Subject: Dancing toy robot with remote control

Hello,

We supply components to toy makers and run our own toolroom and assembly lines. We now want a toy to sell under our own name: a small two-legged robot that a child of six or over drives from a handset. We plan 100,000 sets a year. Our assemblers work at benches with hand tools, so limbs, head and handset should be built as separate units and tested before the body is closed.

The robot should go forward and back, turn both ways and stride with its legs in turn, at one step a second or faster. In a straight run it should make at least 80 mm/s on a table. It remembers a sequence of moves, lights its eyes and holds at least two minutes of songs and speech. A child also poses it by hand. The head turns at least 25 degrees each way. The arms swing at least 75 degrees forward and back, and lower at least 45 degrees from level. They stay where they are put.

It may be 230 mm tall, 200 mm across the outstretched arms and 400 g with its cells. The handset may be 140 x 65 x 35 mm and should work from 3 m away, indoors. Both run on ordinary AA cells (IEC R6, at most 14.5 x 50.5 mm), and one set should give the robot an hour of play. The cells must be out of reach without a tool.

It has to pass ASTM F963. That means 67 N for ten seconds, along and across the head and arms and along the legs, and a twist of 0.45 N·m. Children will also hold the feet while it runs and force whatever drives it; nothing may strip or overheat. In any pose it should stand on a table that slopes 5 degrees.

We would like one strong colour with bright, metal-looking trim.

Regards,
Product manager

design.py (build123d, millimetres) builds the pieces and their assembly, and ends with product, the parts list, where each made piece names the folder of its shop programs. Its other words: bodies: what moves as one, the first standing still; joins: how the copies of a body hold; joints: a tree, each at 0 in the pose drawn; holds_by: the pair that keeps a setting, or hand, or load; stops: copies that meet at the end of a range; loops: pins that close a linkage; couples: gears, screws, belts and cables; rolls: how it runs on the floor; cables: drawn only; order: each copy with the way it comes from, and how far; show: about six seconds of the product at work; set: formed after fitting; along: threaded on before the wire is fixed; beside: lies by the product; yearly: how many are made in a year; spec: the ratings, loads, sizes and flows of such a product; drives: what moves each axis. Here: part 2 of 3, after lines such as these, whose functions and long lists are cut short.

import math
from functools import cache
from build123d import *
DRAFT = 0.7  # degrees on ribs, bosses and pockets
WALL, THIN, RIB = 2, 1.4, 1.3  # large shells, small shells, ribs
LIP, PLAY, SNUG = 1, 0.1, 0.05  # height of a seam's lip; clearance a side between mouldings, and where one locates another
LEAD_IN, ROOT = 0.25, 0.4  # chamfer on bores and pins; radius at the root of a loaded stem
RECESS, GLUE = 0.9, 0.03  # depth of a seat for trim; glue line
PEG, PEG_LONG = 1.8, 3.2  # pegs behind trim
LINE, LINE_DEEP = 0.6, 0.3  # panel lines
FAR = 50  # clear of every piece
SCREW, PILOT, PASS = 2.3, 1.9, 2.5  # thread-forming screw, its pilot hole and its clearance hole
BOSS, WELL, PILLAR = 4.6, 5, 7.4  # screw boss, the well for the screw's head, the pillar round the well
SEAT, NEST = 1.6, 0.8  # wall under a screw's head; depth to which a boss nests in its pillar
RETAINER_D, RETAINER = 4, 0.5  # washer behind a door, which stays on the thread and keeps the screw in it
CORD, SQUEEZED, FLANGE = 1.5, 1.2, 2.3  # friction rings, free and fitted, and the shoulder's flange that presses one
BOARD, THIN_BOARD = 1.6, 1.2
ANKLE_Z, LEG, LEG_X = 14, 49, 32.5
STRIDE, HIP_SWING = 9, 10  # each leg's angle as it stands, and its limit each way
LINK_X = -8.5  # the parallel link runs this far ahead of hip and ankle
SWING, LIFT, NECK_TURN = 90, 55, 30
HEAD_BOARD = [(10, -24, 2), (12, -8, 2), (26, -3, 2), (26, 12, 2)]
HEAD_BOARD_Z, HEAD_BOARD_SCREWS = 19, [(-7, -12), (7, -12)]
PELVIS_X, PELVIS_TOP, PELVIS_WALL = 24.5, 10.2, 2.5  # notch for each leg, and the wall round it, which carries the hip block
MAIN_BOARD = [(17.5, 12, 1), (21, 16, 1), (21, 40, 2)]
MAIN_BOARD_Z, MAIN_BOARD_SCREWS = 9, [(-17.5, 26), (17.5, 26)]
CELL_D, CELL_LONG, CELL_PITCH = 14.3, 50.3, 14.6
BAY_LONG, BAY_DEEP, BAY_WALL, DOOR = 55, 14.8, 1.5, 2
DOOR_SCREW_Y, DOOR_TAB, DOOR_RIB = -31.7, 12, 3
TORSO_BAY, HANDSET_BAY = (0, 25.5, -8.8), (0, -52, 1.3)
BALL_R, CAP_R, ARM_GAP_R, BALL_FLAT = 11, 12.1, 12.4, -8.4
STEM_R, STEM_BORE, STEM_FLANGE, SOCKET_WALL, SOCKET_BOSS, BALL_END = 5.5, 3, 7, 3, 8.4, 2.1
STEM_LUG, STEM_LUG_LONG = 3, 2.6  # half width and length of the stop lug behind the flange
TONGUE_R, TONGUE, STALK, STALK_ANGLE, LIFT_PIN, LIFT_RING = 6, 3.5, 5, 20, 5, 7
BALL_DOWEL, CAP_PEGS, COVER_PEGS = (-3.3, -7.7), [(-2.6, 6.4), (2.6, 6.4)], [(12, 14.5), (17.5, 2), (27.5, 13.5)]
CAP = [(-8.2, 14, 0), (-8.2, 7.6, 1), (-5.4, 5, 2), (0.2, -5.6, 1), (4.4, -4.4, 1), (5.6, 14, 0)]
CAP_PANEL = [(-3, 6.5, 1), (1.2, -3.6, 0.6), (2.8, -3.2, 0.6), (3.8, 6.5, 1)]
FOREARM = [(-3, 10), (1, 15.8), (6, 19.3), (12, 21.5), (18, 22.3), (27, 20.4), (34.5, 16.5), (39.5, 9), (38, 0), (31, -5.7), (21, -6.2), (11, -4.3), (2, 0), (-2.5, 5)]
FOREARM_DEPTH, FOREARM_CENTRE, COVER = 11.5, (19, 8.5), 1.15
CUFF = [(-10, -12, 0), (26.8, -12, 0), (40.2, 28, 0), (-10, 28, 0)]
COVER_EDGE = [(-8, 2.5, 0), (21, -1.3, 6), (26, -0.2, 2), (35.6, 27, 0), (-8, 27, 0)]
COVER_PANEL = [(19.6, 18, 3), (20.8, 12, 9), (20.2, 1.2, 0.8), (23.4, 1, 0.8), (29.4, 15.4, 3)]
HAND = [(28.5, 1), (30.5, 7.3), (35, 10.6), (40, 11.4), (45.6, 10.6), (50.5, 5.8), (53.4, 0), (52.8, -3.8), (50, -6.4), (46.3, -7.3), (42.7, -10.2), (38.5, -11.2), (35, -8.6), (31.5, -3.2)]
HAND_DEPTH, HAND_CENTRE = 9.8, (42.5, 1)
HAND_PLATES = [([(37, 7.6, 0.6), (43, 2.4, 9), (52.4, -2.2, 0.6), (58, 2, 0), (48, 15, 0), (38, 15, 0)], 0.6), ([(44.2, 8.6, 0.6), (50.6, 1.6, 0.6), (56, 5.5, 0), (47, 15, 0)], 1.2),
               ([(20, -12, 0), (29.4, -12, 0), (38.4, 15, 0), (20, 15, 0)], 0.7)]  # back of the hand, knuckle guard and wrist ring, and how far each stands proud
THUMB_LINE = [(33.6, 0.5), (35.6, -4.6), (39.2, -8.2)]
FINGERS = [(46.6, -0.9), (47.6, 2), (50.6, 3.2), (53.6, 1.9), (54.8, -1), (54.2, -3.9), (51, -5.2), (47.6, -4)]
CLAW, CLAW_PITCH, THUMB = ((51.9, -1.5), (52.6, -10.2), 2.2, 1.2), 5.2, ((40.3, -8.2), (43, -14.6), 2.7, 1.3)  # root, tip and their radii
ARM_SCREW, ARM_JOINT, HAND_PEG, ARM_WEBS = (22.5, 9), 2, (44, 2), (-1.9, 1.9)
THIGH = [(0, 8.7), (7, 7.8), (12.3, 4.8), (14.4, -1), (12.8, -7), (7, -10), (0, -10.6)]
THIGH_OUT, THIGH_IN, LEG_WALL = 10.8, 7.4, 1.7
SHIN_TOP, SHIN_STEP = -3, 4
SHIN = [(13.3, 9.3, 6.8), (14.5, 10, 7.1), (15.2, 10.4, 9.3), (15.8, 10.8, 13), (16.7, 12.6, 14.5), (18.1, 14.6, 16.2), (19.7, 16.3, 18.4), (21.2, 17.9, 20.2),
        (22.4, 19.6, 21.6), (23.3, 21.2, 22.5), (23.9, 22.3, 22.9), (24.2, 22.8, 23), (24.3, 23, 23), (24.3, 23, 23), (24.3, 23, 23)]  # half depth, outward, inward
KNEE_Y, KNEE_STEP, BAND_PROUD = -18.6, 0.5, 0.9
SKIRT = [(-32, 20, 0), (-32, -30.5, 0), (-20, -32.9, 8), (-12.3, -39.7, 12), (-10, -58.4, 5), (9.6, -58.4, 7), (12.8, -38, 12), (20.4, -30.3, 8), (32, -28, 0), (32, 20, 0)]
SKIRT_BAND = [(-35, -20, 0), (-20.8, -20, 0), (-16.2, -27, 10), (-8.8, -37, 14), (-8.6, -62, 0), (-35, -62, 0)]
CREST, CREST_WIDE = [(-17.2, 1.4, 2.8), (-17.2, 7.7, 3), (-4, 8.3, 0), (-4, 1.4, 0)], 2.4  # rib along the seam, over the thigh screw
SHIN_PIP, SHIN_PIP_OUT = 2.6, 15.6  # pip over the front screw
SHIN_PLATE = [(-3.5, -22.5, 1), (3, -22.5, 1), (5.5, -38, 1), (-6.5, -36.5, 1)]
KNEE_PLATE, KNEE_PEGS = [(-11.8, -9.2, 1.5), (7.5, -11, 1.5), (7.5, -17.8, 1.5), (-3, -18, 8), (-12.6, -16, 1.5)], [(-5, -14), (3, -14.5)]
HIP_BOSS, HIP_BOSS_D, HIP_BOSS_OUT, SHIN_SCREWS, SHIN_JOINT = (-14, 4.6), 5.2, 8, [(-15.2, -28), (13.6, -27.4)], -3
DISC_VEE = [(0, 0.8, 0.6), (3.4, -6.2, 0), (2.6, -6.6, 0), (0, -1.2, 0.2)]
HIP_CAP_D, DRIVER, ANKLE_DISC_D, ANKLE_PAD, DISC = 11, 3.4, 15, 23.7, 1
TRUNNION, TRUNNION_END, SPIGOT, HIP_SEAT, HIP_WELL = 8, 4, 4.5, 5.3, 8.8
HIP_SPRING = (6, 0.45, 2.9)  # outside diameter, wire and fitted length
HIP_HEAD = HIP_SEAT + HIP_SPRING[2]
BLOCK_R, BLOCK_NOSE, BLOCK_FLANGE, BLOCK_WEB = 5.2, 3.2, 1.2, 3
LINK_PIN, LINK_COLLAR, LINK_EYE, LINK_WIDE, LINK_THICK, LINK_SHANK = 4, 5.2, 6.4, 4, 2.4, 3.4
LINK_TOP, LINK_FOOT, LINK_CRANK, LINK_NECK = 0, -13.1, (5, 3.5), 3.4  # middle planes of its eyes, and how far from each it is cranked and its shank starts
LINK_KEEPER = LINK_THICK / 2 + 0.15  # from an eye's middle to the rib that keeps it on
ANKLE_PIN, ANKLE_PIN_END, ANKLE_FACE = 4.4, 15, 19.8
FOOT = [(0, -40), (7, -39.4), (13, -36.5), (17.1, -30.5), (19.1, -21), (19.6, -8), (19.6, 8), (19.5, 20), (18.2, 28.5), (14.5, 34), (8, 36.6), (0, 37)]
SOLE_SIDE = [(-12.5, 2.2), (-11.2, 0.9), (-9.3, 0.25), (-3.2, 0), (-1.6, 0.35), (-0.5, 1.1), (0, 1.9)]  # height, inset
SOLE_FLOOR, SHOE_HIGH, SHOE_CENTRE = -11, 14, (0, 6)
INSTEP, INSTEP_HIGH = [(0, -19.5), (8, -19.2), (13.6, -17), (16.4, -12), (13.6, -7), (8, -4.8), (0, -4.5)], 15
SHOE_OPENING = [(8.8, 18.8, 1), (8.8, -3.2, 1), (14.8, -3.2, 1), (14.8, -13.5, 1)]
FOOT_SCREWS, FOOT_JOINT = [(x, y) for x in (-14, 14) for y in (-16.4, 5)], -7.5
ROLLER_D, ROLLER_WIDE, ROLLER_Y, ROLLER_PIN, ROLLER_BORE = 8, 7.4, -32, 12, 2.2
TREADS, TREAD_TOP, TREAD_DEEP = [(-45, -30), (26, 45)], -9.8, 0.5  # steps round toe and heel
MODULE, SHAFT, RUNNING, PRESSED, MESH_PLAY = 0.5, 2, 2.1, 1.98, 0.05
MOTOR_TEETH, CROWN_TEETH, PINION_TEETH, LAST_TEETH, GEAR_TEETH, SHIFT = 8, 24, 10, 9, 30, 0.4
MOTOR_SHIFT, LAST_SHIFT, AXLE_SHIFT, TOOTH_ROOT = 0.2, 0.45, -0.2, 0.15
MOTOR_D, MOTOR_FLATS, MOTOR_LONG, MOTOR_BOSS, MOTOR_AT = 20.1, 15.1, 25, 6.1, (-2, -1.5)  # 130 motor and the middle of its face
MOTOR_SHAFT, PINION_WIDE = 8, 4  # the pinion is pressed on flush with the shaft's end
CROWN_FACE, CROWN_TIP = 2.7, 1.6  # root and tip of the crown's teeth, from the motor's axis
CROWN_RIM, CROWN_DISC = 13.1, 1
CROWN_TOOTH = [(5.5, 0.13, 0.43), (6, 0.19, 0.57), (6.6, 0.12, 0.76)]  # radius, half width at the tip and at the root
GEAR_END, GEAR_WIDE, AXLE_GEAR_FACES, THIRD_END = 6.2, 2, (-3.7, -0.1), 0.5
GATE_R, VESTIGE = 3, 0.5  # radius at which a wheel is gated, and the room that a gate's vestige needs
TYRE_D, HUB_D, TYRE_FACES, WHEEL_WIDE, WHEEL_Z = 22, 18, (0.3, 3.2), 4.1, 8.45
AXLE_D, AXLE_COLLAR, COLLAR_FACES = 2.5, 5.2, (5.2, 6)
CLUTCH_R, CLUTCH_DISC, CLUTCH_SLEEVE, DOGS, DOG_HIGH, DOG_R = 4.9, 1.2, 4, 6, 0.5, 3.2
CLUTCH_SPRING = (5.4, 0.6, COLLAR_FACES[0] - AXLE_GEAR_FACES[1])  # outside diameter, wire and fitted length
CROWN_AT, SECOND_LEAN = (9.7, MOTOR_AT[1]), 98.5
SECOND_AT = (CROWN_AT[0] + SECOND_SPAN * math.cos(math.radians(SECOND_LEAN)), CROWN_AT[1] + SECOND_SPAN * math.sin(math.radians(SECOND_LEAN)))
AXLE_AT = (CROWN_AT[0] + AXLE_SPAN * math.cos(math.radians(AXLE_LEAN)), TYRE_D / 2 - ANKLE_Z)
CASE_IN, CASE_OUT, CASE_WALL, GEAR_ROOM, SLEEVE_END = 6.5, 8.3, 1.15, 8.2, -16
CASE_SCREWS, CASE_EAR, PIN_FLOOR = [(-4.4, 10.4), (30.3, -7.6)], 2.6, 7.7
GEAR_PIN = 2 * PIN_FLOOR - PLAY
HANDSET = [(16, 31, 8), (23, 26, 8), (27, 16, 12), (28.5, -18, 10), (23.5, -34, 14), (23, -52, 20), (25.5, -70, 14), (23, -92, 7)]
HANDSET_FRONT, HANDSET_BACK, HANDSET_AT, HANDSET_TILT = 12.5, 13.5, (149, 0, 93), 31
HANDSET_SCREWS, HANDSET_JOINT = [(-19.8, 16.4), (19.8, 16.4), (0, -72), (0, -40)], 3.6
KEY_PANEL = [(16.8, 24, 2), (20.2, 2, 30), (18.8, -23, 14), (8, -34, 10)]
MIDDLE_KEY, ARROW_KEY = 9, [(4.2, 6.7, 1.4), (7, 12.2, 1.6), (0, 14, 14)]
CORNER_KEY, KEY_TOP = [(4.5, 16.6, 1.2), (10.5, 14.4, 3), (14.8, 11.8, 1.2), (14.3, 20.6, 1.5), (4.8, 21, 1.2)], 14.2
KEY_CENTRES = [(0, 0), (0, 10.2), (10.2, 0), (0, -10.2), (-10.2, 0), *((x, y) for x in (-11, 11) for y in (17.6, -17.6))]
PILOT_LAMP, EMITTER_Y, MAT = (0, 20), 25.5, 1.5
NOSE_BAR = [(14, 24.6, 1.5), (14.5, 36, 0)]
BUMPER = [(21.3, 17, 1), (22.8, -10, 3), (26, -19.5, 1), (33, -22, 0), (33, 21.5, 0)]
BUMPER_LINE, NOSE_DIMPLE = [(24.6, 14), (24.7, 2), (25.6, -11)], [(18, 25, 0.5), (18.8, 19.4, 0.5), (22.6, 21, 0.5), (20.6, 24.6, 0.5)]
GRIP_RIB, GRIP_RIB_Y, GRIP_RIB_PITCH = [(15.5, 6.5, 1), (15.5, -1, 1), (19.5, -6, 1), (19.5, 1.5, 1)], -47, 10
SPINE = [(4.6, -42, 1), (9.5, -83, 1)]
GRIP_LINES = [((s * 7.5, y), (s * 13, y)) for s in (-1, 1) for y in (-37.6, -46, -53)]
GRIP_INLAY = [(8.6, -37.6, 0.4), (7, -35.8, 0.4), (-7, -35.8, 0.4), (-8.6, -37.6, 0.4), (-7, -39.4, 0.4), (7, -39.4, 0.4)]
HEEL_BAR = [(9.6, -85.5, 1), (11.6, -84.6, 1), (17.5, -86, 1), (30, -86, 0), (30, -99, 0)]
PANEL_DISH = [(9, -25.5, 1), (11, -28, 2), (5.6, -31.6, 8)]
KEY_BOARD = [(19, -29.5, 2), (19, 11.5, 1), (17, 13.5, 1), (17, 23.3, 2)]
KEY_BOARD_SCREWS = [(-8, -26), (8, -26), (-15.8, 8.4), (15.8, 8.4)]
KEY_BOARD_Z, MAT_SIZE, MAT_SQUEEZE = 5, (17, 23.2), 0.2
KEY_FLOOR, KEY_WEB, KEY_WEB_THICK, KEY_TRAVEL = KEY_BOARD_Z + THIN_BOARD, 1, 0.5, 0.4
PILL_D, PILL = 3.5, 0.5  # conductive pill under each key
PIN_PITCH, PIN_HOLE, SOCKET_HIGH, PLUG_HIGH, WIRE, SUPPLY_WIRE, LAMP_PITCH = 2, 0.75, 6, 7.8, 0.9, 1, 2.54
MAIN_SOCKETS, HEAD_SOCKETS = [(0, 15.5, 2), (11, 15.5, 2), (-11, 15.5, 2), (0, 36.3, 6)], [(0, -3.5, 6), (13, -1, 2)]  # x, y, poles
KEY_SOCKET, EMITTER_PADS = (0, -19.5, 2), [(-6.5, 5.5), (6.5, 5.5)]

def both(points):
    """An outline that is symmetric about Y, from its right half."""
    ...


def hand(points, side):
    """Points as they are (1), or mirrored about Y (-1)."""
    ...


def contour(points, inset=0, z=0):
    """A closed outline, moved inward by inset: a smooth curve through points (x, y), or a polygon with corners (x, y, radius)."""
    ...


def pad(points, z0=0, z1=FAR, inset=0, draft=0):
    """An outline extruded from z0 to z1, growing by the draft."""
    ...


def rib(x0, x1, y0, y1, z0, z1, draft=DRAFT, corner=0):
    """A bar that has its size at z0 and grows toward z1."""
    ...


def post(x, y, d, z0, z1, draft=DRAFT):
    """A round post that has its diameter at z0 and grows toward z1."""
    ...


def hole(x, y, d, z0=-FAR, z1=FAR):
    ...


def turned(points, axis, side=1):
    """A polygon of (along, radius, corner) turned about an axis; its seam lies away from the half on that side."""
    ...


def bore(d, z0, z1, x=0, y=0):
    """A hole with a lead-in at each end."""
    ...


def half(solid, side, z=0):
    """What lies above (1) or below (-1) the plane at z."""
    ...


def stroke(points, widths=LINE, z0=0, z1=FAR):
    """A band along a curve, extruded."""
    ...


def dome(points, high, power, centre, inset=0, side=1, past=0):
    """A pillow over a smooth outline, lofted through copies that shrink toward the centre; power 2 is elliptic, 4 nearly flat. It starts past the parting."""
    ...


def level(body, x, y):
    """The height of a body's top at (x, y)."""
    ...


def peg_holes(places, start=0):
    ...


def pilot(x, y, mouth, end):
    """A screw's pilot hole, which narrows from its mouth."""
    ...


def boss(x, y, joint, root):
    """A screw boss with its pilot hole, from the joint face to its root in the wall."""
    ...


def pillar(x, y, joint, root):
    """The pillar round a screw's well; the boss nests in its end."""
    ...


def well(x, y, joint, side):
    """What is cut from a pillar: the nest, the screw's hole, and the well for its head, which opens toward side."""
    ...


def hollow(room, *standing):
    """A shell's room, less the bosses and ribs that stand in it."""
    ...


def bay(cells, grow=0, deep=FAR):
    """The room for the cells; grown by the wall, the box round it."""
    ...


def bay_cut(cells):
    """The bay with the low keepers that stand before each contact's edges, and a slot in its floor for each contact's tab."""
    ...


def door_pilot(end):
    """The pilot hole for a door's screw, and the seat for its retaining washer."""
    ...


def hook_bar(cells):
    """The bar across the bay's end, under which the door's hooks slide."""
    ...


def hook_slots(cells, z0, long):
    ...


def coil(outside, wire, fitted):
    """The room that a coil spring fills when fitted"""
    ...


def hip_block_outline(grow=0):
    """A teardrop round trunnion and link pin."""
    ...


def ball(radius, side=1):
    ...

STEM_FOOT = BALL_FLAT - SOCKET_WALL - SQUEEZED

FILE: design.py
STEM_END = STEM_FOOT - FLANGE
LIFT_JOINT = TONGUE + SQUEEZED


def tongue(side):
    """Half of the lift hinge's tongue, and of the stalk that carries the forearm."""
    return post(0, 0, 2 * TONGUE_R, 0, side * TONGUE, -DRAFT) + Rot(0, 0, STALK_ANGLE) * rib(0, ARM_GAP_R + 1, -STALK, STALK, 0, side * TONGUE, -DRAFT)


def ball_ports(side):
    """The slot in which the arm's stalk swings, whose ends are the stops, and the stem's bore."""
    reach = lambda angle, across: (*tuple(Vector(2 * BALL_R, across).rotate(Axis.Z, angle))[:2], 0)
    start = lambda angle, across: (*tuple(Vector(TONGUE_R, across).rotate(Axis.Z, angle))[:2], 0)
    top, bottom = (STALK_ANGLE, STALK + 0.02), (STALK_ANGLE - LIFT, -STALK - 0.02)
    return [pad([start(*top), start(STALK_ANGLE - LIFT / 2, 0), start(*bottom), reach(*bottom), reach(*top)], -TONGUE - 0.25, TONGUE + 0.25), turned([(-20, 0), (-20, STEM_BORE), (-6, STEM_BORE), (-6, 0)], Axis.X, side)]


def shoulder_half(side, *standing):
    stem = turned([(STEM_END - PLAY, 0), (STEM_END, STEM_FLANGE), (STEM_FOOT - 0.02, STEM_FLANGE), (STEM_FOOT + 0.02, STEM_R, ROOT), (BALL_FLAT - ROOT, STEM_R), (BALL_FLAT + ROOT, STEM_R + 2 * ROOT), (BALL_FLAT + ROOT, 0)], Axis.X, side)
    lug = rib(STEM_END - STEM_LUG_LONG, STEM_END + 1, -FAR, -1, side * STEM_LUG, 0, 0.5) & turned([(-FAR, 0), (-FAR, STEM_FLANGE - PLAY), (0, STEM_FLANGE - PLAY), (0, 0)], Axis.X, side)
    flat = lambda x: rib(-FAR, x, -FAR, FAR, 0, side * 20, 0.5)
    with BuildPart() as shoulder:
        add(half(ball(BALL_R, side), side))
        add(flat(BALL_FLAT), mode=Mode.SUBTRACT)
        add(half(stem, side))
        add(lug)
        add(hollow(ball(BALL_R - THIN, side), flat(BALL_FLAT + BALL_END), post(*BALL_DOWEL, BOSS - 0.6, -side, side * BALL_R), *standing), mode=Mode.SUBTRACT)
        for cut in (*ball_ports(side), *(hole(x, y, PEG + PLAY, side * LIFT_JOINT, side * FAR) for x, y in CAP_PEGS)):
            add(cut, mode=Mode.SUBTRACT)
    return shoulder.part


def make_shoulder_pin_half():
    """It carries the lift hinge's pin, a land that the tongue bears on, and the dowel that keeps the stem's halves in line."""
    pin = post(0, 0, LIFT_PIN - 0.04, TONGUE + 0.3, -BALL_R, 0.6)
    land = [rib(-4.8, 4.8, -RIB / 2, RIB / 2, -TONGUE - 0.02, -BALL_R), rib(-RIB / 2, RIB / 2, -4.8, 4.8, -TONGUE - 0.02, -BALL_R)]
    with BuildPart() as shoulder:
        add(shoulder_half(-1, pin, *land))
        add(half(pin, 1))
        add([hole(0, 0, BOSS, 0, LIFT_JOINT), post(*BALL_DOWEL, PEG - 0.1, 2, -1, 1.5)])
        add(pilot(0, 0, LIFT_JOINT, THIN - BALL_R), mode=Mode.SUBTRACT)
    return shoulder.part


def make_shoulder_screw_half():
    """Its pillar's flange presses the friction ring on the tongue."""
    seat = turned([(LIFT_JOINT - NEST, 0), (LIFT_JOINT - NEST, LIFT_RING / 2 - PLAY), (LIFT_JOINT, LIFT_RING / 2 - PLAY), (LIFT_JOINT, 4.8), (BALL_R, 4.9), (BALL_R, 0)], Axis.Z)
    with BuildPart() as shoulder:
        add(shoulder_half(1, seat))
        add([well(0, 0, LIFT_JOINT, 1), hole(*BALL_DOWEL, PEG + PLAY, -1, 2.3)], mode=Mode.SUBTRACT)
    return shoulder.part


def make_shoulder_cap(side):
    with BuildPart() as cap:
        add(ball(CAP_R, side) & pad(CAP, 0, side * FAR))
        add(ball(CAP_R + 0.4, side) & pad(CAP_PANEL, 0, side * FAR))
        add(ball(BALL_R + GLUE, side), mode=Mode.SUBTRACT)
        add([hole(x, y, PEG, side * (LIFT_JOINT + 0.6), side * CAP_R) & ball((BALL_R + CAP_R) / 2, side) for x, y in CAP_PEGS])
    return cap.part


@cache
def forearm(inset=0, side=1, past=0):
    return dome(FOREARM, FOREARM_DEPTH, 2.3, FOREARM_CENTRE, inset, side, past)


@cache
def palm(inset=0, side=1, past=0):
    return dome(HAND, HAND_DEPTH, 2.6, HAND_CENTRE, inset, side, past)


def forearm_trim(side, inset=0):
    """The forearm ends round the shoulder ball and at the cuff."""
    return pad(CUFF, -side * 2, side * 20, inset, -DRAFT) - post(0, 0, 2 * (ARM_GAP_R + inset), -side * 3, side * 21)


def claw(root, tip, thick, thin, z, side):
    way = Vector(*tip) - Vector(*root)
    return turned([(0, 0), (0, thick), (way.length + thin, thin - 0.1, thin - 0.2), (way.length + thin, 0)], Axis((*root, z), way), side)


def arm_half(side, *standing):
    with BuildPart() as arm:
        add(forearm(COVER, side) & forearm_trim(side))
        add(palm(0, side))
        for outline, proud in HAND_PLATES:
            add(palm(-proud, side) & pad(outline, -side, side * FAR))
        add(stroke(THUMB_LINE, LINE, 0, side * FAR) - palm(LINE_DEEP, side, 1), mode=Mode.SUBTRACT)
        add(dome(FINGERS, 8.6, 4, (50.7, -1), side=side))
        add(half(claw(*THUMB, 0, side), side))
        add(half(claw(*CLAW, 0, side), side))
        add(claw(*CLAW, side * CLAW_PITCH, -side))
        add(tongue(side))
        add(post(0, 0, LIFT_PIN + 2 * PLAY - 0.04, -side, side * (TONGUE + 1), 0.6), mode=Mode.SUBTRACT)
        add(hollow(forearm(COVER + THIN, side, 1) & forearm_trim(side, THIN), *standing), mode=Mode.SUBTRACT)
        add(hollow(palm(THIN, side, 1), pad(CUFF, -FAR, FAR, 0.2), post(*HAND_PEG, BOSS - 1, 0, side * 20)), mode=Mode.SUBTRACT)
        add([hole(x, y, PEG + PLAY, side, side * FAR) for x, y in COVER_PEGS], mode=Mode.SUBTRACT)
    return arm.part


def arm_webs(side):
    """They carry the stalk on to the screw's boss or pillar."""
    along, end = Rot(0, 0, math.degrees(math.atan2(ARM_SCREW[1], ARM_SCREW[0]))), math.hypot(*ARM_SCREW) + (0.3 if side < 0 else -BOSS / 2)
    return [along * rib(ARM_GAP_R + 0.3, end, at - RIB / 2, at + RIB / 2, side * PLAY, side * 20) for at in ARM_WEBS]


def make_arm_boss_half():
    stud = boss(*ARM_SCREW, ARM_JOINT, -20)
    with BuildPart() as arm:
        add(arm_half(-1, stud, *arm_webs(-1)))
        add(half(stud, 1))
        add(hole(*HAND_PEG, PEG, -1, 2))  # keeps the hand's halves in line
    return arm.part


def make_arm_screw_half():
    with BuildPart() as arm:
        add(arm_half(1, pillar(*ARM_SCREW, ARM_JOINT, 20), *arm_webs(1)))
        add(well(*ARM_SCREW, ARM_JOINT, 1), mode=Mode.SUBTRACT)
        add(post(*HAND_PEG, PEG + 1.5 * PLAY, -1, 6, -0.6), mode=Mode.SUBTRACT)
    return arm.part


def make_arm_cover(side):
    with BuildPart() as cover:
        add(forearm(0, side))
        add(forearm(-0.5, side) & pad(COVER_PANEL, side, side * FAR))
        add(pad(COVER_EDGE, -FAR, FAR) - hole(0, 0, 2 * ARM_GAP_R + 0.2), mode=Mode.INTERSECT)
        add(forearm(COVER - GLUE, side), mode=Mode.SUBTRACT)
        add([hole(x, y, PEG, side * (level(forearm(COVER), x, y) - PEG_LONG + 0.4), side * FAR) & forearm(COVER / 2, side) for x, y in COVER_PEGS])
    return cover.part


# Leg. The left one is drawn; the right one is its mirror image. Side 1 is the outer half.


def sided(part, side):
    return part if side > 0 else mirror(part, Plane.XY)


@cache
def thigh(inset=0, side=1, past=0):
    return dome(both(THIGH), THIGH_OUT if side > 0 else THIGH_IN, 3.3 if side > 0 else 4.2, (0, -0.9), inset, side, past)


@cache
def shin(inset=0, side=1, past=0):
    """Knee and flared shin: a loft through full, nearly square half sections."""
    rows, sections = [(deep, out if side > 0 else inward) for deep, out, inward in SHIN], []
    for k, sizes in enumerate(rows):
        above, below = rows[max(k - 1, 0)], rows[min(k + 1, len(rows) - 1)]
        deep, wide = (size - inset * math.hypot(1, (b - a) / (2 * SHIN_STEP)) for size, a, b in zip(sizes, above, below))
        y, points = SHIN_TOP - k * SHIN_STEP, []
        for step in range(15):
            c, s = math.cos(step * math.pi / 14), math.sin(step * math.pi / 14)
            reach = (abs(c) ** 2.8 + abs(s) ** 2.8) ** (-1 / 2.8)
            z = (wide + past) * s * reach - past
            points.append(Vector((deep - 0.03 * z) * c * reach, y, side * z))
        sections.append(Wire([Edge.make_spline(points, parameters=list(range(15))), Edge.make_line(points[-1], points[0])]))
    return Solid.make_loft(sections)


def link_slot(z0=-FAR, z1=0):
    """The curved slot for the hip block's link pin, whose ends are the hip's stops. It opens into the trunnion's bore, for the block's web and the motor's plug."""
    with BuildPart() as slot:
        with BuildSketch(Plane.XY.offset(z0)):
            SlotArc(Edge.make_circle(-LINK_X, start_angle=180 - HIP_SWING + 0.8, end_angle=180 + HIP_SWING - 0.8), LINK_COLLAR + 0.3)
            with Locations((LINK_X / 2, 0)):
                Rectangle(-LINK_X, BLOCK_WEB + 2.4)
        extrude(amount=z1 - z0)
    return slot.solid()


def leg_half(side, *standing):
    ankle = Axis((0, -LEG, 0), (0, 0, side))
    with BuildPart() as leg:
        add(shin(KNEE_STEP, side))
        add(shin(0, side) & rib(-FAR, FAR, KNEE_Y, -FAR - 20, -side, side * 30, -1))
        add(shin(-BAND_PROUD, side) & pad(SKIRT_BAND, -side, side * 30, draft=-1))
        add(thigh(0, side))
        add(turned([(ANKLE_PAD - 3, 0), (ANKLE_PAD - 3, ANKLE_DISC_D / 2 + 1.6), (ANKLE_PAD, ANKLE_DISC_D / 2 + 0.5, 0.6), (ANKLE_PAD, 0)], ankle))
        if side > 0:
            add(shin(-0.8, side) & pad(SHIN_PLATE, 5, 30))
            add(post(0, 0, HIP_CAP_D + 0.6, THIGH_OUT + 0.2, 5))
            add(turned([(8, 0), (8, SHIN_PIP / 2 + 0.2), (SHIN_PIP_OUT, SHIN_PIP / 2, 1), (SHIN_PIP_OUT, 0)], Axis((*SHIN_SCREWS[0], 0), (0, 0, 1))))
        else:
            add(post(*SHIN_SCREWS[0], PILLAR - 0.4, -15, -5))
        add(post(*HIP_BOSS, HIP_BOSS_D, side * (HIP_BOSS_OUT if side > 0 else THIGH_IN), 0))
        add(pad(CREST, side * CREST_WIDE / 2, 0, draft=DRAFT))
        room = thigh(LEG_WALL, side, 1) + shin(LEG_WALL + 0.1, side, 1)
        add(hollow(room, post(*HIP_BOSS, HIP_BOSS_D + 0.6, -2 * side, side * 20), post(0, -LEG, ANKLE_PIN + 3, side * ANKLE_FACE, side * 30), *standing), mode=Mode.SUBTRACT)
        add(pad(SKIRT, -side, side * 30, draft=-DRAFT), mode=Mode.INTERSECT)
        add(turned([(ANKLE_PIN_END, 0), (ANKLE_PIN_END, ANKLE_PIN / 2 - 0.4), (ANKLE_PIN_END + 0.4, ANKLE_PIN / 2 - 0.045), (ANKLE_FACE + 0.5, ANKLE_PIN / 2 + 0.01), (ANKLE_FACE + 0.5, 0)], ankle))
    return leg.part


@cache
def outer_leg():
    bosses = [boss(x, y, SHIN_JOINT, FAR) for x, y in SHIN_SCREWS]
    keeper = rib(2 * LINK_X, -HIP_WELL / 2 - 0.6, -RIB / 2, RIB / 2, LINK_TOP + LINK_KEEPER, 20)  # holds the link's eye on its pin
    pocket, ledge = HIP_SPRING[0] / 2 + 0.2, HIP_HEAD - 0.2  # the spring's pocket; its rim meets the screw's washer when the leg is pulled outward
    with BuildPart() as leg:
        add(leg_half(1, *bosses, post(0, 0, HIP_WELL + 2.4, LINK_TOP + LINK_KEEPER + PLAY, 20), keeper))
        add([half(b, -1) for b in bosses])
        add(turned([(0, 0), (0, TRUNNION / 2 + 0.9), (1.9, TRUNNION / 2 + PLAY), (TRUNNION_END, TRUNNION / 2 + PLAY), (TRUNNION_END, SPIGOT / 2 + 0.2), (HIP_SEAT, SPIGOT / 2 + 0.2), (HIP_SEAT, pocket),
                    (ledge, pocket), (ledge, HIP_WELL / 2), (20, HIP_WELL / 2 + 0.14), (20, 0)], Axis.Z), mode=Mode.SUBTRACT)
        add([post(*HIP_BOSS, PASS, -1, 12, 0.6), post(0, -LEG, PEG + PLAY / 2, ANKLE_PAD + 1, 0, 0.6), *peg_holes(KNEE_PEGS)], mode=Mode.SUBTRACT)
    return leg.part


@cache
def inner_leg():
    with BuildPart() as leg:
        add(leg_half(-1, *(pillar(x, y, SHIN_JOINT, -FAR) for x, y in SHIN_SCREWS)))
        add([well(x, y, SHIN_JOINT, -1) for x, y in SHIN_SCREWS], mode=Mode.SUBTRACT)
        add([hole(0, 0, TRUNNION + 2 * PLAY) + link_slot(), pilot(*HIP_BOSS, 0, -FAR), post(0, -LEG, PEG, THIN - ANKLE_PAD, 0, 0.6)], mode=Mode.SUBTRACT)
    return leg.part


def make_outer_leg(side):
    return sided(outer_leg(), side)


def make_inner_leg(side):
    return sided(inner_leg(), side)


@cache
def knee_plate():
    with BuildPart() as plate:
        add(pad(KNEE_PLATE, 1, 20) & shin(-1))
        add(shin(KNEE_STEP - GLUE), mode=Mode.SUBTRACT)
        add(thigh(-PLAY, past=1), mode=Mode.SUBTRACT)
        add([hole(x, y, PEG, level(shin(), x, y) - PEG_LONG, level(shin(), x, y) + 0.3) for x, y in KNEE_PEGS])
    return plate.part


def make_knee_plate(side):
    return sided(knee_plate(), side)


def make_hip_cap():
    """A driver reaches the hip screw through it, and the screw can't fall out."""
    with BuildPart() as cap:
        add(turned([(0, DRIVER / 2), (0, HIP_WELL / 2 - 1), (-1.4, HIP_WELL / 2 - 1), (-1.4, HIP_WELL / 2), (0, HIP_WELL / 2), (0, HIP_CAP_D / 2), (DISC, HIP_CAP_D / 2 - 0.4, 0.7), (DISC + 0.3, DRIVER / 2 + PLAY)], Axis.Z))
    return cap.part


def make_ankle_disc():
    with BuildPart() as disc:
        add(turned([(-PEG_LONG + 0.4, 0), (-PEG_LONG + 0.4, PEG / 2), (0, PEG / 2), (0, ANKLE_DISC_D / 2), (DISC, ANKLE_DISC_D / 2 - 0.4, 0.7), (DISC + 0.7, 0)], Axis.Z))
        with Locations((0, 0, DISC + 0.4)), PolarLocations(ANKLE_DISC_D / 3, 3, 90):
            Cylinder(0.8, 1, mode=Mode.SUBTRACT)
        add(pad(both(DISC_VEE), DISC), mode=Mode.SUBTRACT)
    return disc.part


BLOCK_FACE = PELVIS_X - LEG_X + 0.45


def link_pin(root, middle):
    """A pin for the link's eye, which lies about middle; its collar starts at root."""
    collar, end = middle - LINK_THICK / 2 - PLAY, middle + LINK_THICK / 2
    return turned([(root, 0), (root, LINK_COLLAR / 2 + 0.04), (collar, LINK_COLLAR / 2 - 0.04), (collar, LINK_PIN / 2), (end - LEAD_IN, LINK_PIN / 2), (end, LINK_PIN / 2 - LEAD_IN), (end, 0)], Axis((LINK_X, 0, 0), (0, 0, 1)))


def make_hip_block():
    """Trapped in the pelvis."""
    back = PELVIS_X - LEG_X - PELVIS_WALL - PLAY
    with BuildPart() as block:
        extrude(Pos(0, 0, back) * hip_block_outline(), BLOCK_FACE - back, dir=(0, 0, 1))
        extrude(Pos(0, 0, back) * hip_block_outline(BLOCK_FLANGE), THIN, dir=(0, 0, -1))
        add(turned([(back, 0), (back, TRUNNION / 2 + 0.04), (TRUNNION_END - 0.4, TRUNNION / 2 - 0.07), (TRUNNION_END, TRUNNION / 2 - 0.4), (TRUNNION_END, SPIGOT / 2 + 0.02), (HIP_HEAD - LEAD_IN, SPIGOT / 2 - 0.02),
                    (HIP_HEAD, SPIGOT / 2 - LEAD_IN), (HIP_HEAD, 0)], Axis.Z))
        add(link_pin(back, LINK_TOP))
        add(rib(LINK_X, 0, -BLOCK_WEB / 2, BLOCK_WEB / 2, LINK_TOP - LINK_THICK / 2 - 0.5, back, 0.5))
        add([pilot(0, 0, HIP_HEAD, -2.5), post(0, 0, PILOT + 0.8, -2, -20), post(LINK_X, 0, PEG, -3.5, -20, 0.5)], mode=Mode.SUBTRACT)  # pilot hole and coring
        add(rib(2.5, BLOCK_R + BLOCK_FLANGE + 1, -1.1, 1.1, -20, TRUNNION_END + 0.01, 0.5), mode=Mode.SUBTRACT)
    return block.part


def make_hip_spring():
    """It presses the leg on the trunnion's shoulder with 3.6 N, which damps the hip with about 8 mN m."""
    return coil(*HIP_SPRING)


def link_band(thick, x0=-FAR, x1=FAR, floor=None):
    """The link's cranked course, seen from the front, so thick; or all that lies under its upper face, down to floor."""
    course = [(10, LINK_TOP, 0), (-LINK_CRANK[0], LINK_TOP, 5), (LINK_CRANK[1] - LEG, LINK_FOOT, 5), (-LEG - 10, LINK_FOOT, 0)]
    under = [(-LEG - 10, floor or -FAR, 0), (10, floor or -FAR, 0)]
    above, below = (Solid.extrude(Plane.YZ.offset(x0) * Face(contour(course + under, inset)), (x1 - x0, 0, 0)) for inset in (-thick / 2, thick / 2))
    return above if floor else above - below


def make_link():
    """Second side of the leg's parallelogram."""
    with BuildPart() as link:
        with BuildSketch(Plane.XY.offset(-20)):
            with Locations((0, -LEG / 2)):
                Rectangle(LINK_WIDE - 0.4, LEG)
            with Locations((0, 0), (0, -LEG)):
                Circle(LINK_EYE / 2)
                Circle(LINK_PIN / 2 + SNUG, mode=Mode.SUBTRACT)
        extrude(amount=30)
        add(link_band(LINK_THICK) & rib(-9, 9, 5, -LEG - 5, -18, 5, 0), mode=Mode.INTERSECT)
        add(link_band(LINK_SHANK) & rib(-LINK_WIDE / 2, LINK_WIDE / 2, -LINK_NECK, LINK_NECK - LEG, 5, -18, 0.5))
    return link.part


# Foot


def ankle_bore(side):
    return turned([(-FAR, 0), (-FAR, ANKLE_PIN / 2 + PLAY), (FAR, ANKLE_PIN / 2 + PLAY), (FAR, 0)], Axis.X, side)


ROLLER_Z = ROLLER_D / 2 - ANKLE_Z
SLEEVE_HIGH = MOTOR_FLATS / 2 + CASE_WALL + 2 * PLAY - 0.03  # half the height over the flats of the gear case's sleeve, as sole and shoe nip it


def roller_bore(side):
    """The toe roller's pin goes in from the inner side of the sole."""
    end = ROLLER_PIN / 2
    return turned([(-end - 0.5, 0), (-end - 0.5, PRESSED / 2), (end, PRESSED / 2), (end, 1.25), (FAR, 1.7), (FAR, 0)], Axis((0, ROLLER_Y, ROLLER_Z), (-side, 0, 0)))


def sole_body(inset=0, past=0):
    return Solid.make_loft([contour(both(FOOT), step + inset, z - past * (k == 0)) for k, (z, step) in enumerate(SOLE_SIDE)], ruled=True)


def sole_room(inset=0):
    return Solid.make_loft([contour(both(FOOT), wall - inset, z - inset * (z < 0)) for z, wall in ((SOLE_FLOOR, 2.8), (2, 2.6))], ruled=True)


def sole_windows():
    return [rib(-WHEEL_Z - WHEEL_WIDE - 0.4, WHEEL_Z + WHEEL_WIDE + 0.4, AXLE_AT[0] - 8.2, AXLE_AT[0] + 8.2, -20, SOLE_FLOOR + 0.5, 0, 1),
            rib(-ROLLER_WIDE / 2 - VESTIGE, ROLLER_WIDE / 2 + VESTIGE, ROLLER_Y - ROLLER_D / 2 - 0.3, ROLLER_Y + ROLLER_D / 2 + 0.4, -13, -4, 0.5)]

def make_sole(side):
    cheeks = [rib(s * (ROLLER_WIDE / 2 - 0.2), s * (ROLLER_PIN / 2 + 0.2), -40, MOTOR_AT[0] - MOTOR_LONG - PLAY, -5.5, -14) for s in (-1, 1)]  # they also stop the motor
    guides = [rib(s * (CASE_OUT + SNUG), s * (CASE_OUT + SNUG + RIB), MOTOR_AT[0] + 1.65, MOTOR_AT[0] + 4.2, -7, -14, 0.5) for s in (-1, 1)]
    stop = rib(-6, 6, SLEEVE_END - PLAY - RIB, SLEEVE_END - PLAY, SOLE_FLOOR + 1.6, -14)
    saddle = rib(-RIB / 2, RIB / 2, SLEEVE_END - 1, LINK_X, MOTOR_AT[1] - SLEEVE_HIGH, -14)
    treads = [rib(-FAR, FAR, y0, y1, TREAD_TOP, -20) - sole_body(TREAD_DEEP, 1) for y0, y1 in TREADS]
    keeper = rib(side * (LINK_FOOT - LINK_KEEPER), -side * ANKLE_FACE, LINK_X - RIB / 2, LINK_X + RIB / 2, -0.3, -14, 0.5)  # holds the link's eye on its pin
    with BuildPart() as sole:
        add(sole_body())
        add(treads, mode=Mode.SUBTRACT)
        add(hollow(sole_room(), *cheeks, *guides, stop, saddle, keeper, *(pillar(x, y, FOOT_JOINT, -14) for x, y in FOOT_SCREWS)), mode=Mode.SUBTRACT)
        for cut in (*sole_windows(), ankle_bore(-1), roller_bore(side), *(well(x, y, FOOT_JOINT, -1) for x, y in FOOT_SCREWS)):
            add(cut, mode=Mode.SUBTRACT)
    return sole.part


@cache
def shoe(inset=0, past=0):
    rim = SOLE_SIDE[-1][1]
    return dome(both(FOOT), SHOE_HIGH + rim, 2.3, SHOE_CENTRE, rim + inset, 1, past)


def instep(inset=0, past=0):
    return dome(both(INSTEP), INSTEP_HIGH, 2.8, (0, INSTEP[3][1]), inset, 1, past)


def make_shoe():
    bosses = [boss(x, y, FOOT_JOINT, 20) for x, y in FOOT_SCREWS if x > 0]
    bosses += [mirror(one, Plane.YZ).solid() for one in bosses]
    ribs = [rib(-RIB / 2, RIB / 2, SLEEVE_END - 2, SLEEVE_END + 2.6, MOTOR_AT[1] + SLEEVE_HIGH, 20),  # they clamp the gear case
            *(rib(s * 6.2, s * 7.5, AXLE_AT[0] - 1, AXLE_AT[0] + 2.5, AXLE_AT[1] + GEAR_ROOM + CASE_WALL, 20) for s in (-1, 1))]
    with BuildPart() as upper:
        add(shoe())
        add(instep())
        add(hollow(shoe(THIN + PLAY, 1), *bosses, *ribs), mode=Mode.SUBTRACT)
        add([half(b, -1) for b in bosses])
        add([pad(both(SHOE_OPENING), 3, 20) - bosses, ankle_bore(1)], mode=Mode.SUBTRACT)
    return upper.part


def make_roller():
    with BuildPart() as roller:
        add(turned([(-ROLLER_WIDE / 2, ROLLER_BORE / 2), (-ROLLER_WIDE / 2, ROLLER_D / 2 - PLAY, 0.8), (0, ROLLER_D / 2), (ROLLER_WIDE / 2, ROLLER_D / 2 - PLAY, 0.8), (ROLLER_WIDE / 2, ROLLER_BORE / 2)], Axis.Z))
    return roller.part


# Gearbox


def teeth(count, shift, z0, z1):
    """Involute teeth of 20 degrees, with backlash and rounded roots; one points along X."""
    pressure, pitch = math.radians(20), MODULE * count / 2
    base, root, tip = pitch * math.cos(pressure), pitch + MODULE * (shift - 1.25), pitch + MODULE * (shift + (1 if count > 12 else 0.85))
    involute = lambda r: math.tan(math.acos(min(base / r, 1))) - math.acos(min(base / r, 1))
    spot = lambda r, k, way: Vector(r, 0, z0).rotate(Axis.Z, 360 * k / count + way * math.degrees((MODULE * (math.pi / 2 + 2 * shift * math.tan(pressure)) - 0.04) / (2 * pitch) + involute(pitch) - involute(r)))
    foot, edges = base - 0.1, []
    heel = lambda k, way: spot(root, k, way).rotate(Axis.Z, way * math.degrees(TOOTH_ROOT / root))
    for k in range(count):
        for way in (-1, 1):
            edges.append(Edge.make_three_point_arc(*(spot(r, k, way) for r in (foot, (foot + tip) / 2, tip))))
            edges.append(Edge.make_tangent_arc(spot(foot, k, way), spot(root, k, way) - spot(foot, k, way), heel(k, way)))
        edges += [Edge.make_line(spot(tip, k, -1), spot(tip, k, 1)), Edge.make_line(heel(k, 1), heel(k + 1, -1))]
    return Solid.extrude(Face(Wire(edges)), (0, 0, z1 - z0))


def make_crown_gear():
    """Its teeth are cut to the motor's pinion: their flanks lie flatter toward the rim."""
    tooth = Solid.make_loft([Plane.YZ.offset(radius) * contour(both([(tip, CROWN_TIP, 0), (root, CROWN_FACE, 0)])) for radius, tip, root in CROWN_TOOTH], ruled=True)
    with BuildPart() as gear:
        add([hole(0, 0, CROWN_RIM + 1, CROWN_FACE, CROWN_FACE + CROWN_DISC), hole(0, 0, 2 * SHAFT, THIRD_END + PLAY, CROWN_FACE)])
        add(teeth(PINION_TEETH, SHIFT, CROWN_FACE + CROWN_DISC, GEAR_END - VESTIGE))  # gated on its end; the case's post takes the thrust
        with PolarLocations(0, CROWN_TEETH):
            add(tooth)
        add(hole(0, 0, CROWN_RIM), mode=Mode.INTERSECT)
        add(bore(RUNNING, THIRD_END + PLAY, GEAR_END + 1), mode=Mode.SUBTRACT)
    return gear.part


def make_second_gear():
    with BuildPart() as gear:
        add(teeth(GEAR_TEETH, -SHIFT, GEAR_END - GEAR_WIDE, GEAR_END))
        add(post(0, 0, MODULE * (PINION_TEETH + 2.6), 1.3, GEAR_END - 1, 0.6))
        add(teeth(PINION_TEETH, SHIFT, -GEAR_END, 1.3))
        add([post(0, 0, RUNNING - 0.04, 0, side * FAR, 0.55) for side in (-1, 1)], mode=Mode.SUBTRACT)  # two core pins meet in the middle
        add(bore(RUNNING - 0.06, -GEAR_END, GEAR_END + 2), mode=Mode.SUBTRACT)
    return gear.part


def make_third_gear():
    with BuildPart() as gear:
        add(teeth(GEAR_TEETH, -SHIFT, -GEAR_END, GEAR_WIDE - GEAR_END))
        add(teeth(LAST_TEETH, LAST_SHIFT, GEAR_WIDE - GEAR_END, THIRD_END))
        add(bore(RUNNING, -GEAR_END, THIRD_END + 1), mode=Mode.SUBTRACT)
    return gear.part


CLUTCH_FACE = AXLE_GEAR_FACES[0] + CLUTCH_DISC


def dogs(z, grow=0):
    """The clutch's radial ridges, with flanks of 45 degrees."""
    ridge = Face(contour(both([(0.15, z + DOG_HIGH + grow, 0), (0.15 + DOG_HIGH + grow + 0.1, z - 0.1, 0)])))
    one = Solid.extrude(Plane.YZ.offset(DOG_R - 2 * grow) * ridge, (CLUTCH_R - PLAY - DOG_R + 4 * grow, 0, 0))
    return [Rot(0, 0, k * 360 / DOGS) * one for k in range(DOGS)]


def make_axle_gear():
    """It runs on the clutch hub, whose dogs lie in its grooves, and rides over them when a wheel is held or forced."""
    with BuildPart() as gear:
        add(teeth(GEAR_TEETH, AXLE_SHIFT, *AXLE_GEAR_FACES))
        add(hole(0, 0, 2 * (CLUTCH_R + VESTIGE + PLAY), AXLE_GEAR_FACES[0], CLUTCH_FACE + PLAY), mode=Mode.SUBTRACT)
        add([*dogs(CLUTCH_FACE - PLAY + 0.01, PLAY), bore(CLUTCH_SLEEVE + 2 * PLAY, CLUTCH_FACE - 1, AXLE_GEAR_FACES[1])], mode=Mode.SUBTRACT)
    return gear.part


def make_clutch_hub():
    """Pressed over the axle's middle knurl, up to its collar."""
    start, end, r = AXLE_GEAR_FACES[0], COLLAR_FACES[0], CLUTCH_SLEEVE / 2
    with BuildPart() as hub:
        add(turned([(start, 0), (start, CLUTCH_R), (CLUTCH_FACE, CLUTCH_R), (CLUTCH_FACE, r + 0.03), (end - LEAD_IN, r - 0.04), (end, r - LEAD_IN), (end, 0)], Axis.Z))
        add(dogs(CLUTCH_FACE))
        add(bore(AXLE_D - SHAFT + PRESSED, start - 1, end), mode=Mode.SUBTRACT)
    return hub.part


def make_clutch_spring():
    return coil(*CLUTCH_SPRING)


def motor_section(grow, x0, x1):
    """Half of the motor's can from x0 to x1, its flats and ends drafted away from the case's seam."""
    r, h = MOTOR_D / 2 + grow, MOTOR_FLATS / 2 + grow + PLAY
    can = turned([(-FAR, 0), (-FAR, r), (FAR, r), (FAR, 0)], Axis((0, MOTOR_AT[1], 0), (1, 0, 0)))
    return can & rib(x0, x1 + PLAY, MOTOR_AT[1] - h, MOTOR_AT[1] + h, -1, 20, -0.6)


def gear_room(grow, z0, z1):
    x, low = MOTOR_AT[0] + 1.5 - grow, CROWN_AT[1] - GEAR_ROOM - grow
    room = pad([(x, low, 1 + grow), (AXLE_AT[0], low, 0), (AXLE_AT[0], 1, 0), (SECOND_AT[0] + 4, SECOND_AT[1] + 2, 0), (x, SECOND_AT[1] + 2, 1 + grow)], z1, z0, draft=DRAFT)
    return room + post(*SECOND_AT, 2 * (GEAR_ROOM + grow), z1, z0) + post(*AXLE_AT, 2 * (GEAR_ROOM + grow), z1, z0)


def case_ports():
    return [motor_section(0.05, -30, MOTOR_AT[0] + 0.05), turned([(-5, 0), (-5, MOTOR_BOSS / 2 + 0.05), (1, MOTOR_BOSS / 2 + 0.05), (1, 0)], Axis((0, MOTOR_AT[1], 0), (1, 0, 0)))]


GEAR_PINS = (CROWN_AT, SECOND_AT)


def pin_seats(d, side):
    """Blind seats, whose floors stop the gear pins and keep them in."""
    mouth = GEAR_END + PLAY
    return [turned([(0, 0), (0, d / 2 + LEAD_IN), (mouth, d / 2 + LEAD_IN), (mouth + LEAD_IN, d / 2), (PIN_FLOOR, d / 2), (PIN_FLOOR, 0)], Axis((x, y, 0), (0, 0, side))) for x, y in GEAR_PINS]


@cache
def case_half():
    thrusts = [hole(x, y, 2 * SHAFT, GEAR_END + PLAY, CASE_OUT) for x, y in GEAR_PINS]
    reliefs = [hole(x, y, 2 * GATE_R + SHAFT, 0, GEAR_END + 2 * PLAY + VESTIGE) for x, y in GEAR_PINS]  # round each thrust boss, for the wheels' gates
    with BuildPart() as case:
        add(gear_room(CASE_WALL, 0, CASE_OUT))
        add(half(motor_section(CASE_WALL + PLAY, SLEEVE_END, MOTOR_AT[0] + 1.45), 1))
        add(link_pin(9, -LINK_FOOT))
        for (x, y), toward in zip(CASE_SCREWS, ((SECOND_AT[0], SECOND_AT[1] - 4), AXLE_AT)):
            way = (Vector(*toward) - Vector(x, y)).normalized() * 2.2
            add(post(x, y, BOSS, CASE_EAR, 0) + post(x + way.X, y + way.Y, BOSS + 0.6, CASE_EAR, 0))
        for cut in (hollow(gear_room(0, -1, CASE_IN) + reliefs, *thrusts), *case_ports(), bore(AXLE_D + 2 * SNUG, CASE_IN, CASE_OUT + 1, *AXLE_AT)):
            add(cut, mode=Mode.SUBTRACT)
    return case.part


def make_case_screw_half():
    with BuildPart() as case:
        add(case_half())
        add(post(CROWN_AT[0] - MODULE * CROWN_TEETH / 2, CROWN_AT[1], SHAFT, CROWN_FACE + CROWN_DISC + PLAY, CASE_IN + 0.5))  # backs the crown gear where it meshes
        add([*(hole(x, y, PASS) for x, y in CASE_SCREWS), *pin_seats(SHAFT + 0.04, 1)], mode=Mode.SUBTRACT)
    return case.part


def make_case_boss_half():
    end, rear = -5.4, Vector(*CASE_SCREWS[1])
    web = rear + (Vector(*AXLE_AT) - rear).normalized() * 2
    with BuildPart() as case:
        add(mirror(case_half(), Plane.XY))
        add([post(x, y, BOSS - 0.2, end, -1) for x, y in CASE_SCREWS])
        add(post(web.X, web.Y, 2 * THIN, end, -1))  # joins the rear boss to the wall
        add([*(pilot(x, y, 0, -FAR) for x, y in CASE_SCREWS), *pin_seats(PRESSED, -1)], mode=Mode.SUBTRACT)
    return case.part


AXLE_END = WHEEL_Z + WHEEL_WIDE
AXLE_STEP = [(AXLE_END, 0), (AXLE_END, SHAFT / 2 - LEAD_IN), (AXLE_END - LEAD_IN, SHAFT / 2), (WHEEL_Z, SHAFT / 2), (WHEEL_Z, AXLE_D / 2)]
AXLE = [*hand(AXLE_STEP, -1), (COLLAR_FACES[0], AXLE_D / 2), *((z, AXLE_COLLAR / 2) for z in COLLAR_FACES), (COLLAR_FACES[1], AXLE_D / 2), *AXLE_STEP[::-1]]  # along, radius


def shaft(long):
    with BuildPart() as wire:
        Cylinder(SHAFT / 2, long)
        chamfer(wire.edges().filter_by(GeomType.CIRCLE), LEAD_IN)
    return wire.part


def make_axle():
    """Its knurled ends are thinner than the journals, so they pass hub and bearings freely; the wheels stop on its shoulders, and the clutch hub on its collar."""
    with BuildPart() as axle:
        add(turned(AXLE, Axis.Z))
    return axle.part


def make_gear_pin():
    """Knurled at its lower end, which is pressed into the case's boss half."""
    return shaft(GEAR_PIN)


def make_roller_pin():
    """Knurled at its lower end, which enters the sole last."""
    return shaft(ROLLER_PIN)


def make_wheel():
    rim, flange = HUB_D / 2, TYRE_FACES[1]
    with BuildPart() as wheel:
        add(turned([(0, 0), (0, 2.4), (0.2, 2.6), (0.2, rim - 0.3), (0.5, rim - 0.04), (flange, rim), (flange, rim + 0.8), (WHEEL_WIDE, rim + 0.8), (WHEEL_WIDE, rim - RIB), (1.6, rim - RIB - 0.05),
                    (1.6, 2.45), (WHEEL_WIDE, 2.4), (WHEEL_WIDE, 0)], Axis.Z))
        add(bore(PRESSED, -PLAY, WHEEL_WIDE + 1), mode=Mode.SUBTRACT)
    return wheel.part


def make_tyre():
    inner, outer = TYRE_FACES
    with BuildPart() as tyre:
        add(turned([(inner, HUB_D / 2 - 0.22), (inner, TYRE_D / 2, 0.6), (outer, TYRE_D / 2, 0.6), (outer, HUB_D / 2 - 0.22)], Axis.Z))
    return tyre.part


# Handset


@cache
def handset(inset=0, side=1, past=0):
    """Half of the handset's body: drafted sides with a broad bevel."""
    high = HANDSET_FRONT if side > 0 else HANDSET_BACK
    rows = [(-past, -0.04 * past), (high - 5 - 0.3 * inset, 0.25), (high - 1.5 - 0.65 * inset, 1.9), (high - inset, 4.8)]
    return Solid.make_loft([contour(both(HANDSET), step + inset * share, side * z) for (z, step), share in zip(rows, (1, 1, 0.75, 0.3))], ruled=True)


def keys(grow, z0, z1, draft=0):
    arrows = [Rot(0, 0, turn) * pad(both(ARROW_KEY), z0, z1, -grow, draft) for turn in range(0, 360, 90)]
    corners = [pad([(sx * x, sy * y, r) for x, y, r in CORNER_KEY], z0, z1, -grow, draft) for sx in (-1, 1) for sy in (-1, 1)]
    return [post(0, 0, MIDDLE_KEY + 2 * grow, z0, z1, draft), *arrows, *corners]


def emitter_seat(side):
    """A 5 mm diode lies in the seam, its flange in a groove."""
    return turned([(EMITTER_Y - 3, 0), (EMITTER_Y - 3, 2), (EMITTER_Y - PLAY, 2), (EMITTER_Y - PLAY, 3), (EMITTER_Y + 1 + PLAY, 3), (EMITTER_Y + 1 + PLAY, 2.6), (40, 2.6), (40, 0)], Axis.Y, side)


def handset_swellings(side):
    return [handset(-1, side) & pad(outline, -side, side * 20) for outline in (both(NOSE_BAR), BUMPER, hand(BUMPER, -1), *[both(HEEL_BAR)] * (side > 0))]


def emitter_rib(side):
    return rib(-4.2, 4.2, EMITTER_Y - 1.1, EMITTER_Y + 2.1, 0, side * 20, 0.55)


def make_handset_front():
    top = HANDSET_FRONT
    bosses = [boss(x, y, HANDSET_JOINT, 20) for x, y in HANDSET_SCREWS] + [post(x, y, BOSS, KEY_FLOOR, 20) for x, y in KEY_BOARD_SCREWS]
    clamps = [rib(-15, 15, s * (MAT_SIZE[1] - RIB), s * MAT_SIZE[1], KEY_FLOOR + MAT - MAT_SQUEEZE, 20) for s in (-1, 1)]  # they press the key mat on the board
    ribs = [handset(-0.7) & pad([(s * x, y + GRIP_RIB_Y - k * GRIP_RIB_PITCH, r) for x, y, r in GRIP_RIB], 5, 20) for s in (-1, 1) for k in range(3)]
    lines = [pad(GRIP_INLAY) + [stroke(line) for line in GRIP_LINES], *(pad(hand(NOSE_DIMPLE, s)) for s in (-1, 1))]
    with BuildPart() as shell:
        add(handset())
        for raised in (*handset_swellings(1), *ribs, pad(both(SPINE), top - 1, top + 0.7)):
            add(raised)
        add(pad(both(HANDSET), -1, LIP + 0.2, WALL / 2 - 0.05), mode=Mode.SUBTRACT)  # rebate
        add(hollow(handset(WALL, 1, 1), *bosses, *clamps, emitter_rib(1)), mode=Mode.SUBTRACT)
        add(pad(both(KEY_PANEL), top - RECESS, 20, -PLAY), mode=Mode.SUBTRACT)
        add([line - handset(LINE_DEEP, 1, 1) for line in lines], mode=Mode.SUBTRACT)
        add([stroke(hand(BUMPER_LINE, s)) - handset(LINE_DEEP - 1, 1, 1) for s in (-1, 1)], mode=Mode.SUBTRACT)
        add([*keys(0.35, 5, 20), hole(*PILOT_LAMP, 3.2, 5), emitter_seat(1), *(pilot(x, y, KEY_FLOOR, top - RECESS + 0.5) for x, y in KEY_BOARD_SCREWS)], mode=Mode.SUBTRACT)
    return shell.part


def make_handset_back():
    at = Pos(*HANDSET_BAY)
    pillars = [pillar(x, y, HANDSET_JOINT, -20 if y > 0 else HANDSET_BAY[2] + 0.5) for x, y in HANDSET_SCREWS]
    box = at * bay(2, BAY_WALL, 20)
    with BuildPart() as shell:
        add(handset(0, -1))
        for raised in (*handset_swellings(-1), at * hook_bar(2), pad(both(HANDSET), 0, LIP, WALL / 2 + 0.05)):
            add(raised)
        add(hollow(handset(WALL, -1, 2), box, *pillars[:2], at * post(0, DOOR_SCREW_Y, BOSS + 1.4, -BAY_DEEP + 7, -20), emitter_rib(-1)), mode=Mode.SUBTRACT)
        add([half(box, 1), *(half(p, 1) for p in pillars[:2])])
        add(pillars[2:])
        for cut in (at * bay_cut(2), *(at * slot for slot in hook_slots(2, BAY_WALL + 0.3, 2)), emitter_seat(-1), at * door_pilot(8 - BAY_DEEP), *(well(x, y, HANDSET_JOINT, -1) for x, y in HANDSET_SCREWS)):
            add(cut, mode=Mode.SUBTRACT)
    return shell.part


def make_key_panel():
    with BuildPart() as panel:
        add(pad(both(KEY_PANEL), HANDSET_FRONT - RECESS + GLUE, HANDSET_FRONT + 0.4))
        chamfer(panel.faces().sort_by(Axis.Z)[-1].outer_wire().edges(), 0.3)
        add([*keys(0.3, 5, 20), hole(*PILOT_LAMP, 3.2), pad(both(PANEL_DISH), HANDSET_FRONT + 0.4 - LINE_DEEP)], mode=Mode.SUBTRACT)
    return panel.part


def key_pockets(grow, z0, z1):
    """The hollows under the keys; the middle one runs into its four neighbours."""
    reach = MIDDLE_KEY + grow
    return [*keys(KEY_WEB + grow, z0, z1)[1:], pad([(reach, 0, 0), (0, reach, 0), (-reach, 0, 0), (0, -reach, 0)], z0, z1)]


PILL_PLACES = [Pos(x, y, KEY_FLOOR + KEY_TRAVEL) for x, y in KEY_CENTRES]


def make_pill():
    """Bought; the key mat is moulded onto it."""
    with BuildPart() as pill:
        Cylinder(PILL_D / 2, PILL, align=UP)
    return pill.part


def make_key_mat():
    floor = KEY_FLOOR
    with BuildPart() as mat:
        add(rib(-MAT_SIZE[0], MAT_SIZE[0], -MAT_SIZE[1], MAT_SIZE[1], floor, floor + MAT, 0, 2))
        add(keys(0, floor + MAT, KEY_TOP, -2))
        fillet([edge for face in mat.faces().group_by(Axis.Z)[-1] for edge in face.edges()], 0.6)
        for pocket in key_pockets(0, floor, floor + MAT - KEY_WEB_THICK):  # leaves a thin web round each key
            add(pocket, mode=Mode.SUBTRACT)
        add([hole(x, y, PILL_D + 1, floor + KEY_TRAVEL + PILL / 2, floor + MAT) for x, y in KEY_CENTRES])
        add([at * make_pill() for at in PILL_PLACES], mode=Mode.SUBTRACT)
        add([hole(*PILOT_LAMP, 4.2), hole(*KEY_SOCKET[:2], 4.2), *(hole(x, y, BOSS + 0.3) for x, y in KEY_BOARD_SCREWS)], mode=Mode.SUBTRACT)
    return mat.part


# Boards, bare


def pin_places(x, y, poles):
    return [(x + (k - (poles - 1) / 2) * PIN_PITCH, y) for k in range(poles)]


def make_board(outline, screws, pins, thick=BOARD):
    with BuildPart() as board:
        add(pad(both(outline), 0, thick))
        with Locations(*screws):
            Hole(PASS / 2)
        with Locations(*pins):
            Hole(PIN_HOLE / 2)
    return board.part


def make_main_board():
    return make_board(MAIN_BOARD, MAIN_BOARD_SCREWS, [pin for socket in MAIN_SOCKETS for pin in pin_places(*socket)])


def make_head_board():
    return make_board(HEAD_BOARD, HEAD_BOARD_SCREWS, [pin for socket in HEAD_SOCKETS for pin in pin_places(*socket)])


def make_key_board():
    with BuildPart() as board:
        add(make_board(KEY_BOARD, KEY_BOARD_SCREWS, pin_places(*KEY_SOCKET), THIN_BOARD))
        with Locations(PILOT_LAMP), GridLocations(LAMP_PITCH, 0, 2, 1):
            Hole(0.45)
    return board.part


# Bought parts

UP, DOWN = (Align.CENTER, Align.CENTER, Align.MIN), (Align.CENTER, Align.CENTER, Align.MAX)


def make_screw(long, washer=0):
    """Pan head thread-forming screw with a cross recess, with or without a washer formed under its head."""
    under = 0.6 if washer else 0
    with BuildPart() as screw:
        add(turned([(-long, 0), (-long, 0.25), (1.85 - long, SCREW / 2), (0, SCREW / 2), (0, 2.2), (1.1 + under, 2.2), (1.9 + under, 1.45), (1.9 + under, 0)], Axis.Z))
        if washer:
            Cylinder(washer / 2, under, align=UP)
        with Locations((0, 0, 1.9 + under)), PolarLocations(0, 2, angular_range=180):
            Box(2.2, 0.5, 1, align=DOWN, mode=Mode.SUBTRACT)
    return screw.part


def make_retainer():
    with BuildPart() as washer:
        Cylinder(RETAINER_D / 2, RETAINER, align=UP)
        Hole(PILOT / 2)
    return washer.part


def make_ring(inside):
    with BuildPart() as ring:
        Torus((inside + CORD) / 2, CORD / 2)
    return ring.part


def make_cell():
    with BuildPart() as cell:
        Cylinder(CELL_D / 2, CELL_LONG - 1.2, align=UP)
        chamfer(cell.edges().filter_by(GeomType.CIRCLE), 0.45)
        Cylinder(2.55, CELL_LONG, align=UP)
    return cell.part


def make_motor():
    with BuildPart() as motor:
        for z, long, less in ((0, MOTOR_LONG - 5, 0), (5 - MOTOR_LONG, 5, 1)):  # can and end cap
            with BuildSketch(Plane.XY.offset(z)):
                Circle((MOTOR_D - less) / 2)
                Rectangle(MOTOR_D + 1, MOTOR_FLATS - less, mode=Mode.INTERSECT)
            extrude(amount=-long)
        fillet(motor.faces().sort_by(Axis.Z)[-1].edges(), 0.9)
        Cylinder(MOTOR_BOSS / 2, 1.6, align=UP)
        Cylinder(SHAFT / 2 + 0.02, 5.2, mode=Mode.SUBTRACT)
        with Locations((0, 0, -MOTOR_LONG)):
            Cylinder(MOTOR_BOSS / 2, 1.5, align=DOWN)
            with Locations((-6.6, 0), (6.6, 0)):
                Box(0.4, 2, 3, align=DOWN)  # terminals
    return motor.part


def make_motor_shaft():
    with BuildPart() as shaft:
        with Locations((0, 0, -2.5)):
            Cylinder(SHAFT / 2, MOTOR_SHAFT + 2.5, align=UP)
        chamfer(shaft.edges().group_by(Axis.Z)[-1], 0.2)
    return shaft.part


def make_pinion():
    with BuildPart() as pinion:
        add(teeth(MOTOR_TEETH, MOTOR_SHIFT, 0, PINION_WIDE))
        add(hole(0, 0, SHAFT - 0.05), mode=Mode.SUBTRACT)
    return pinion.part
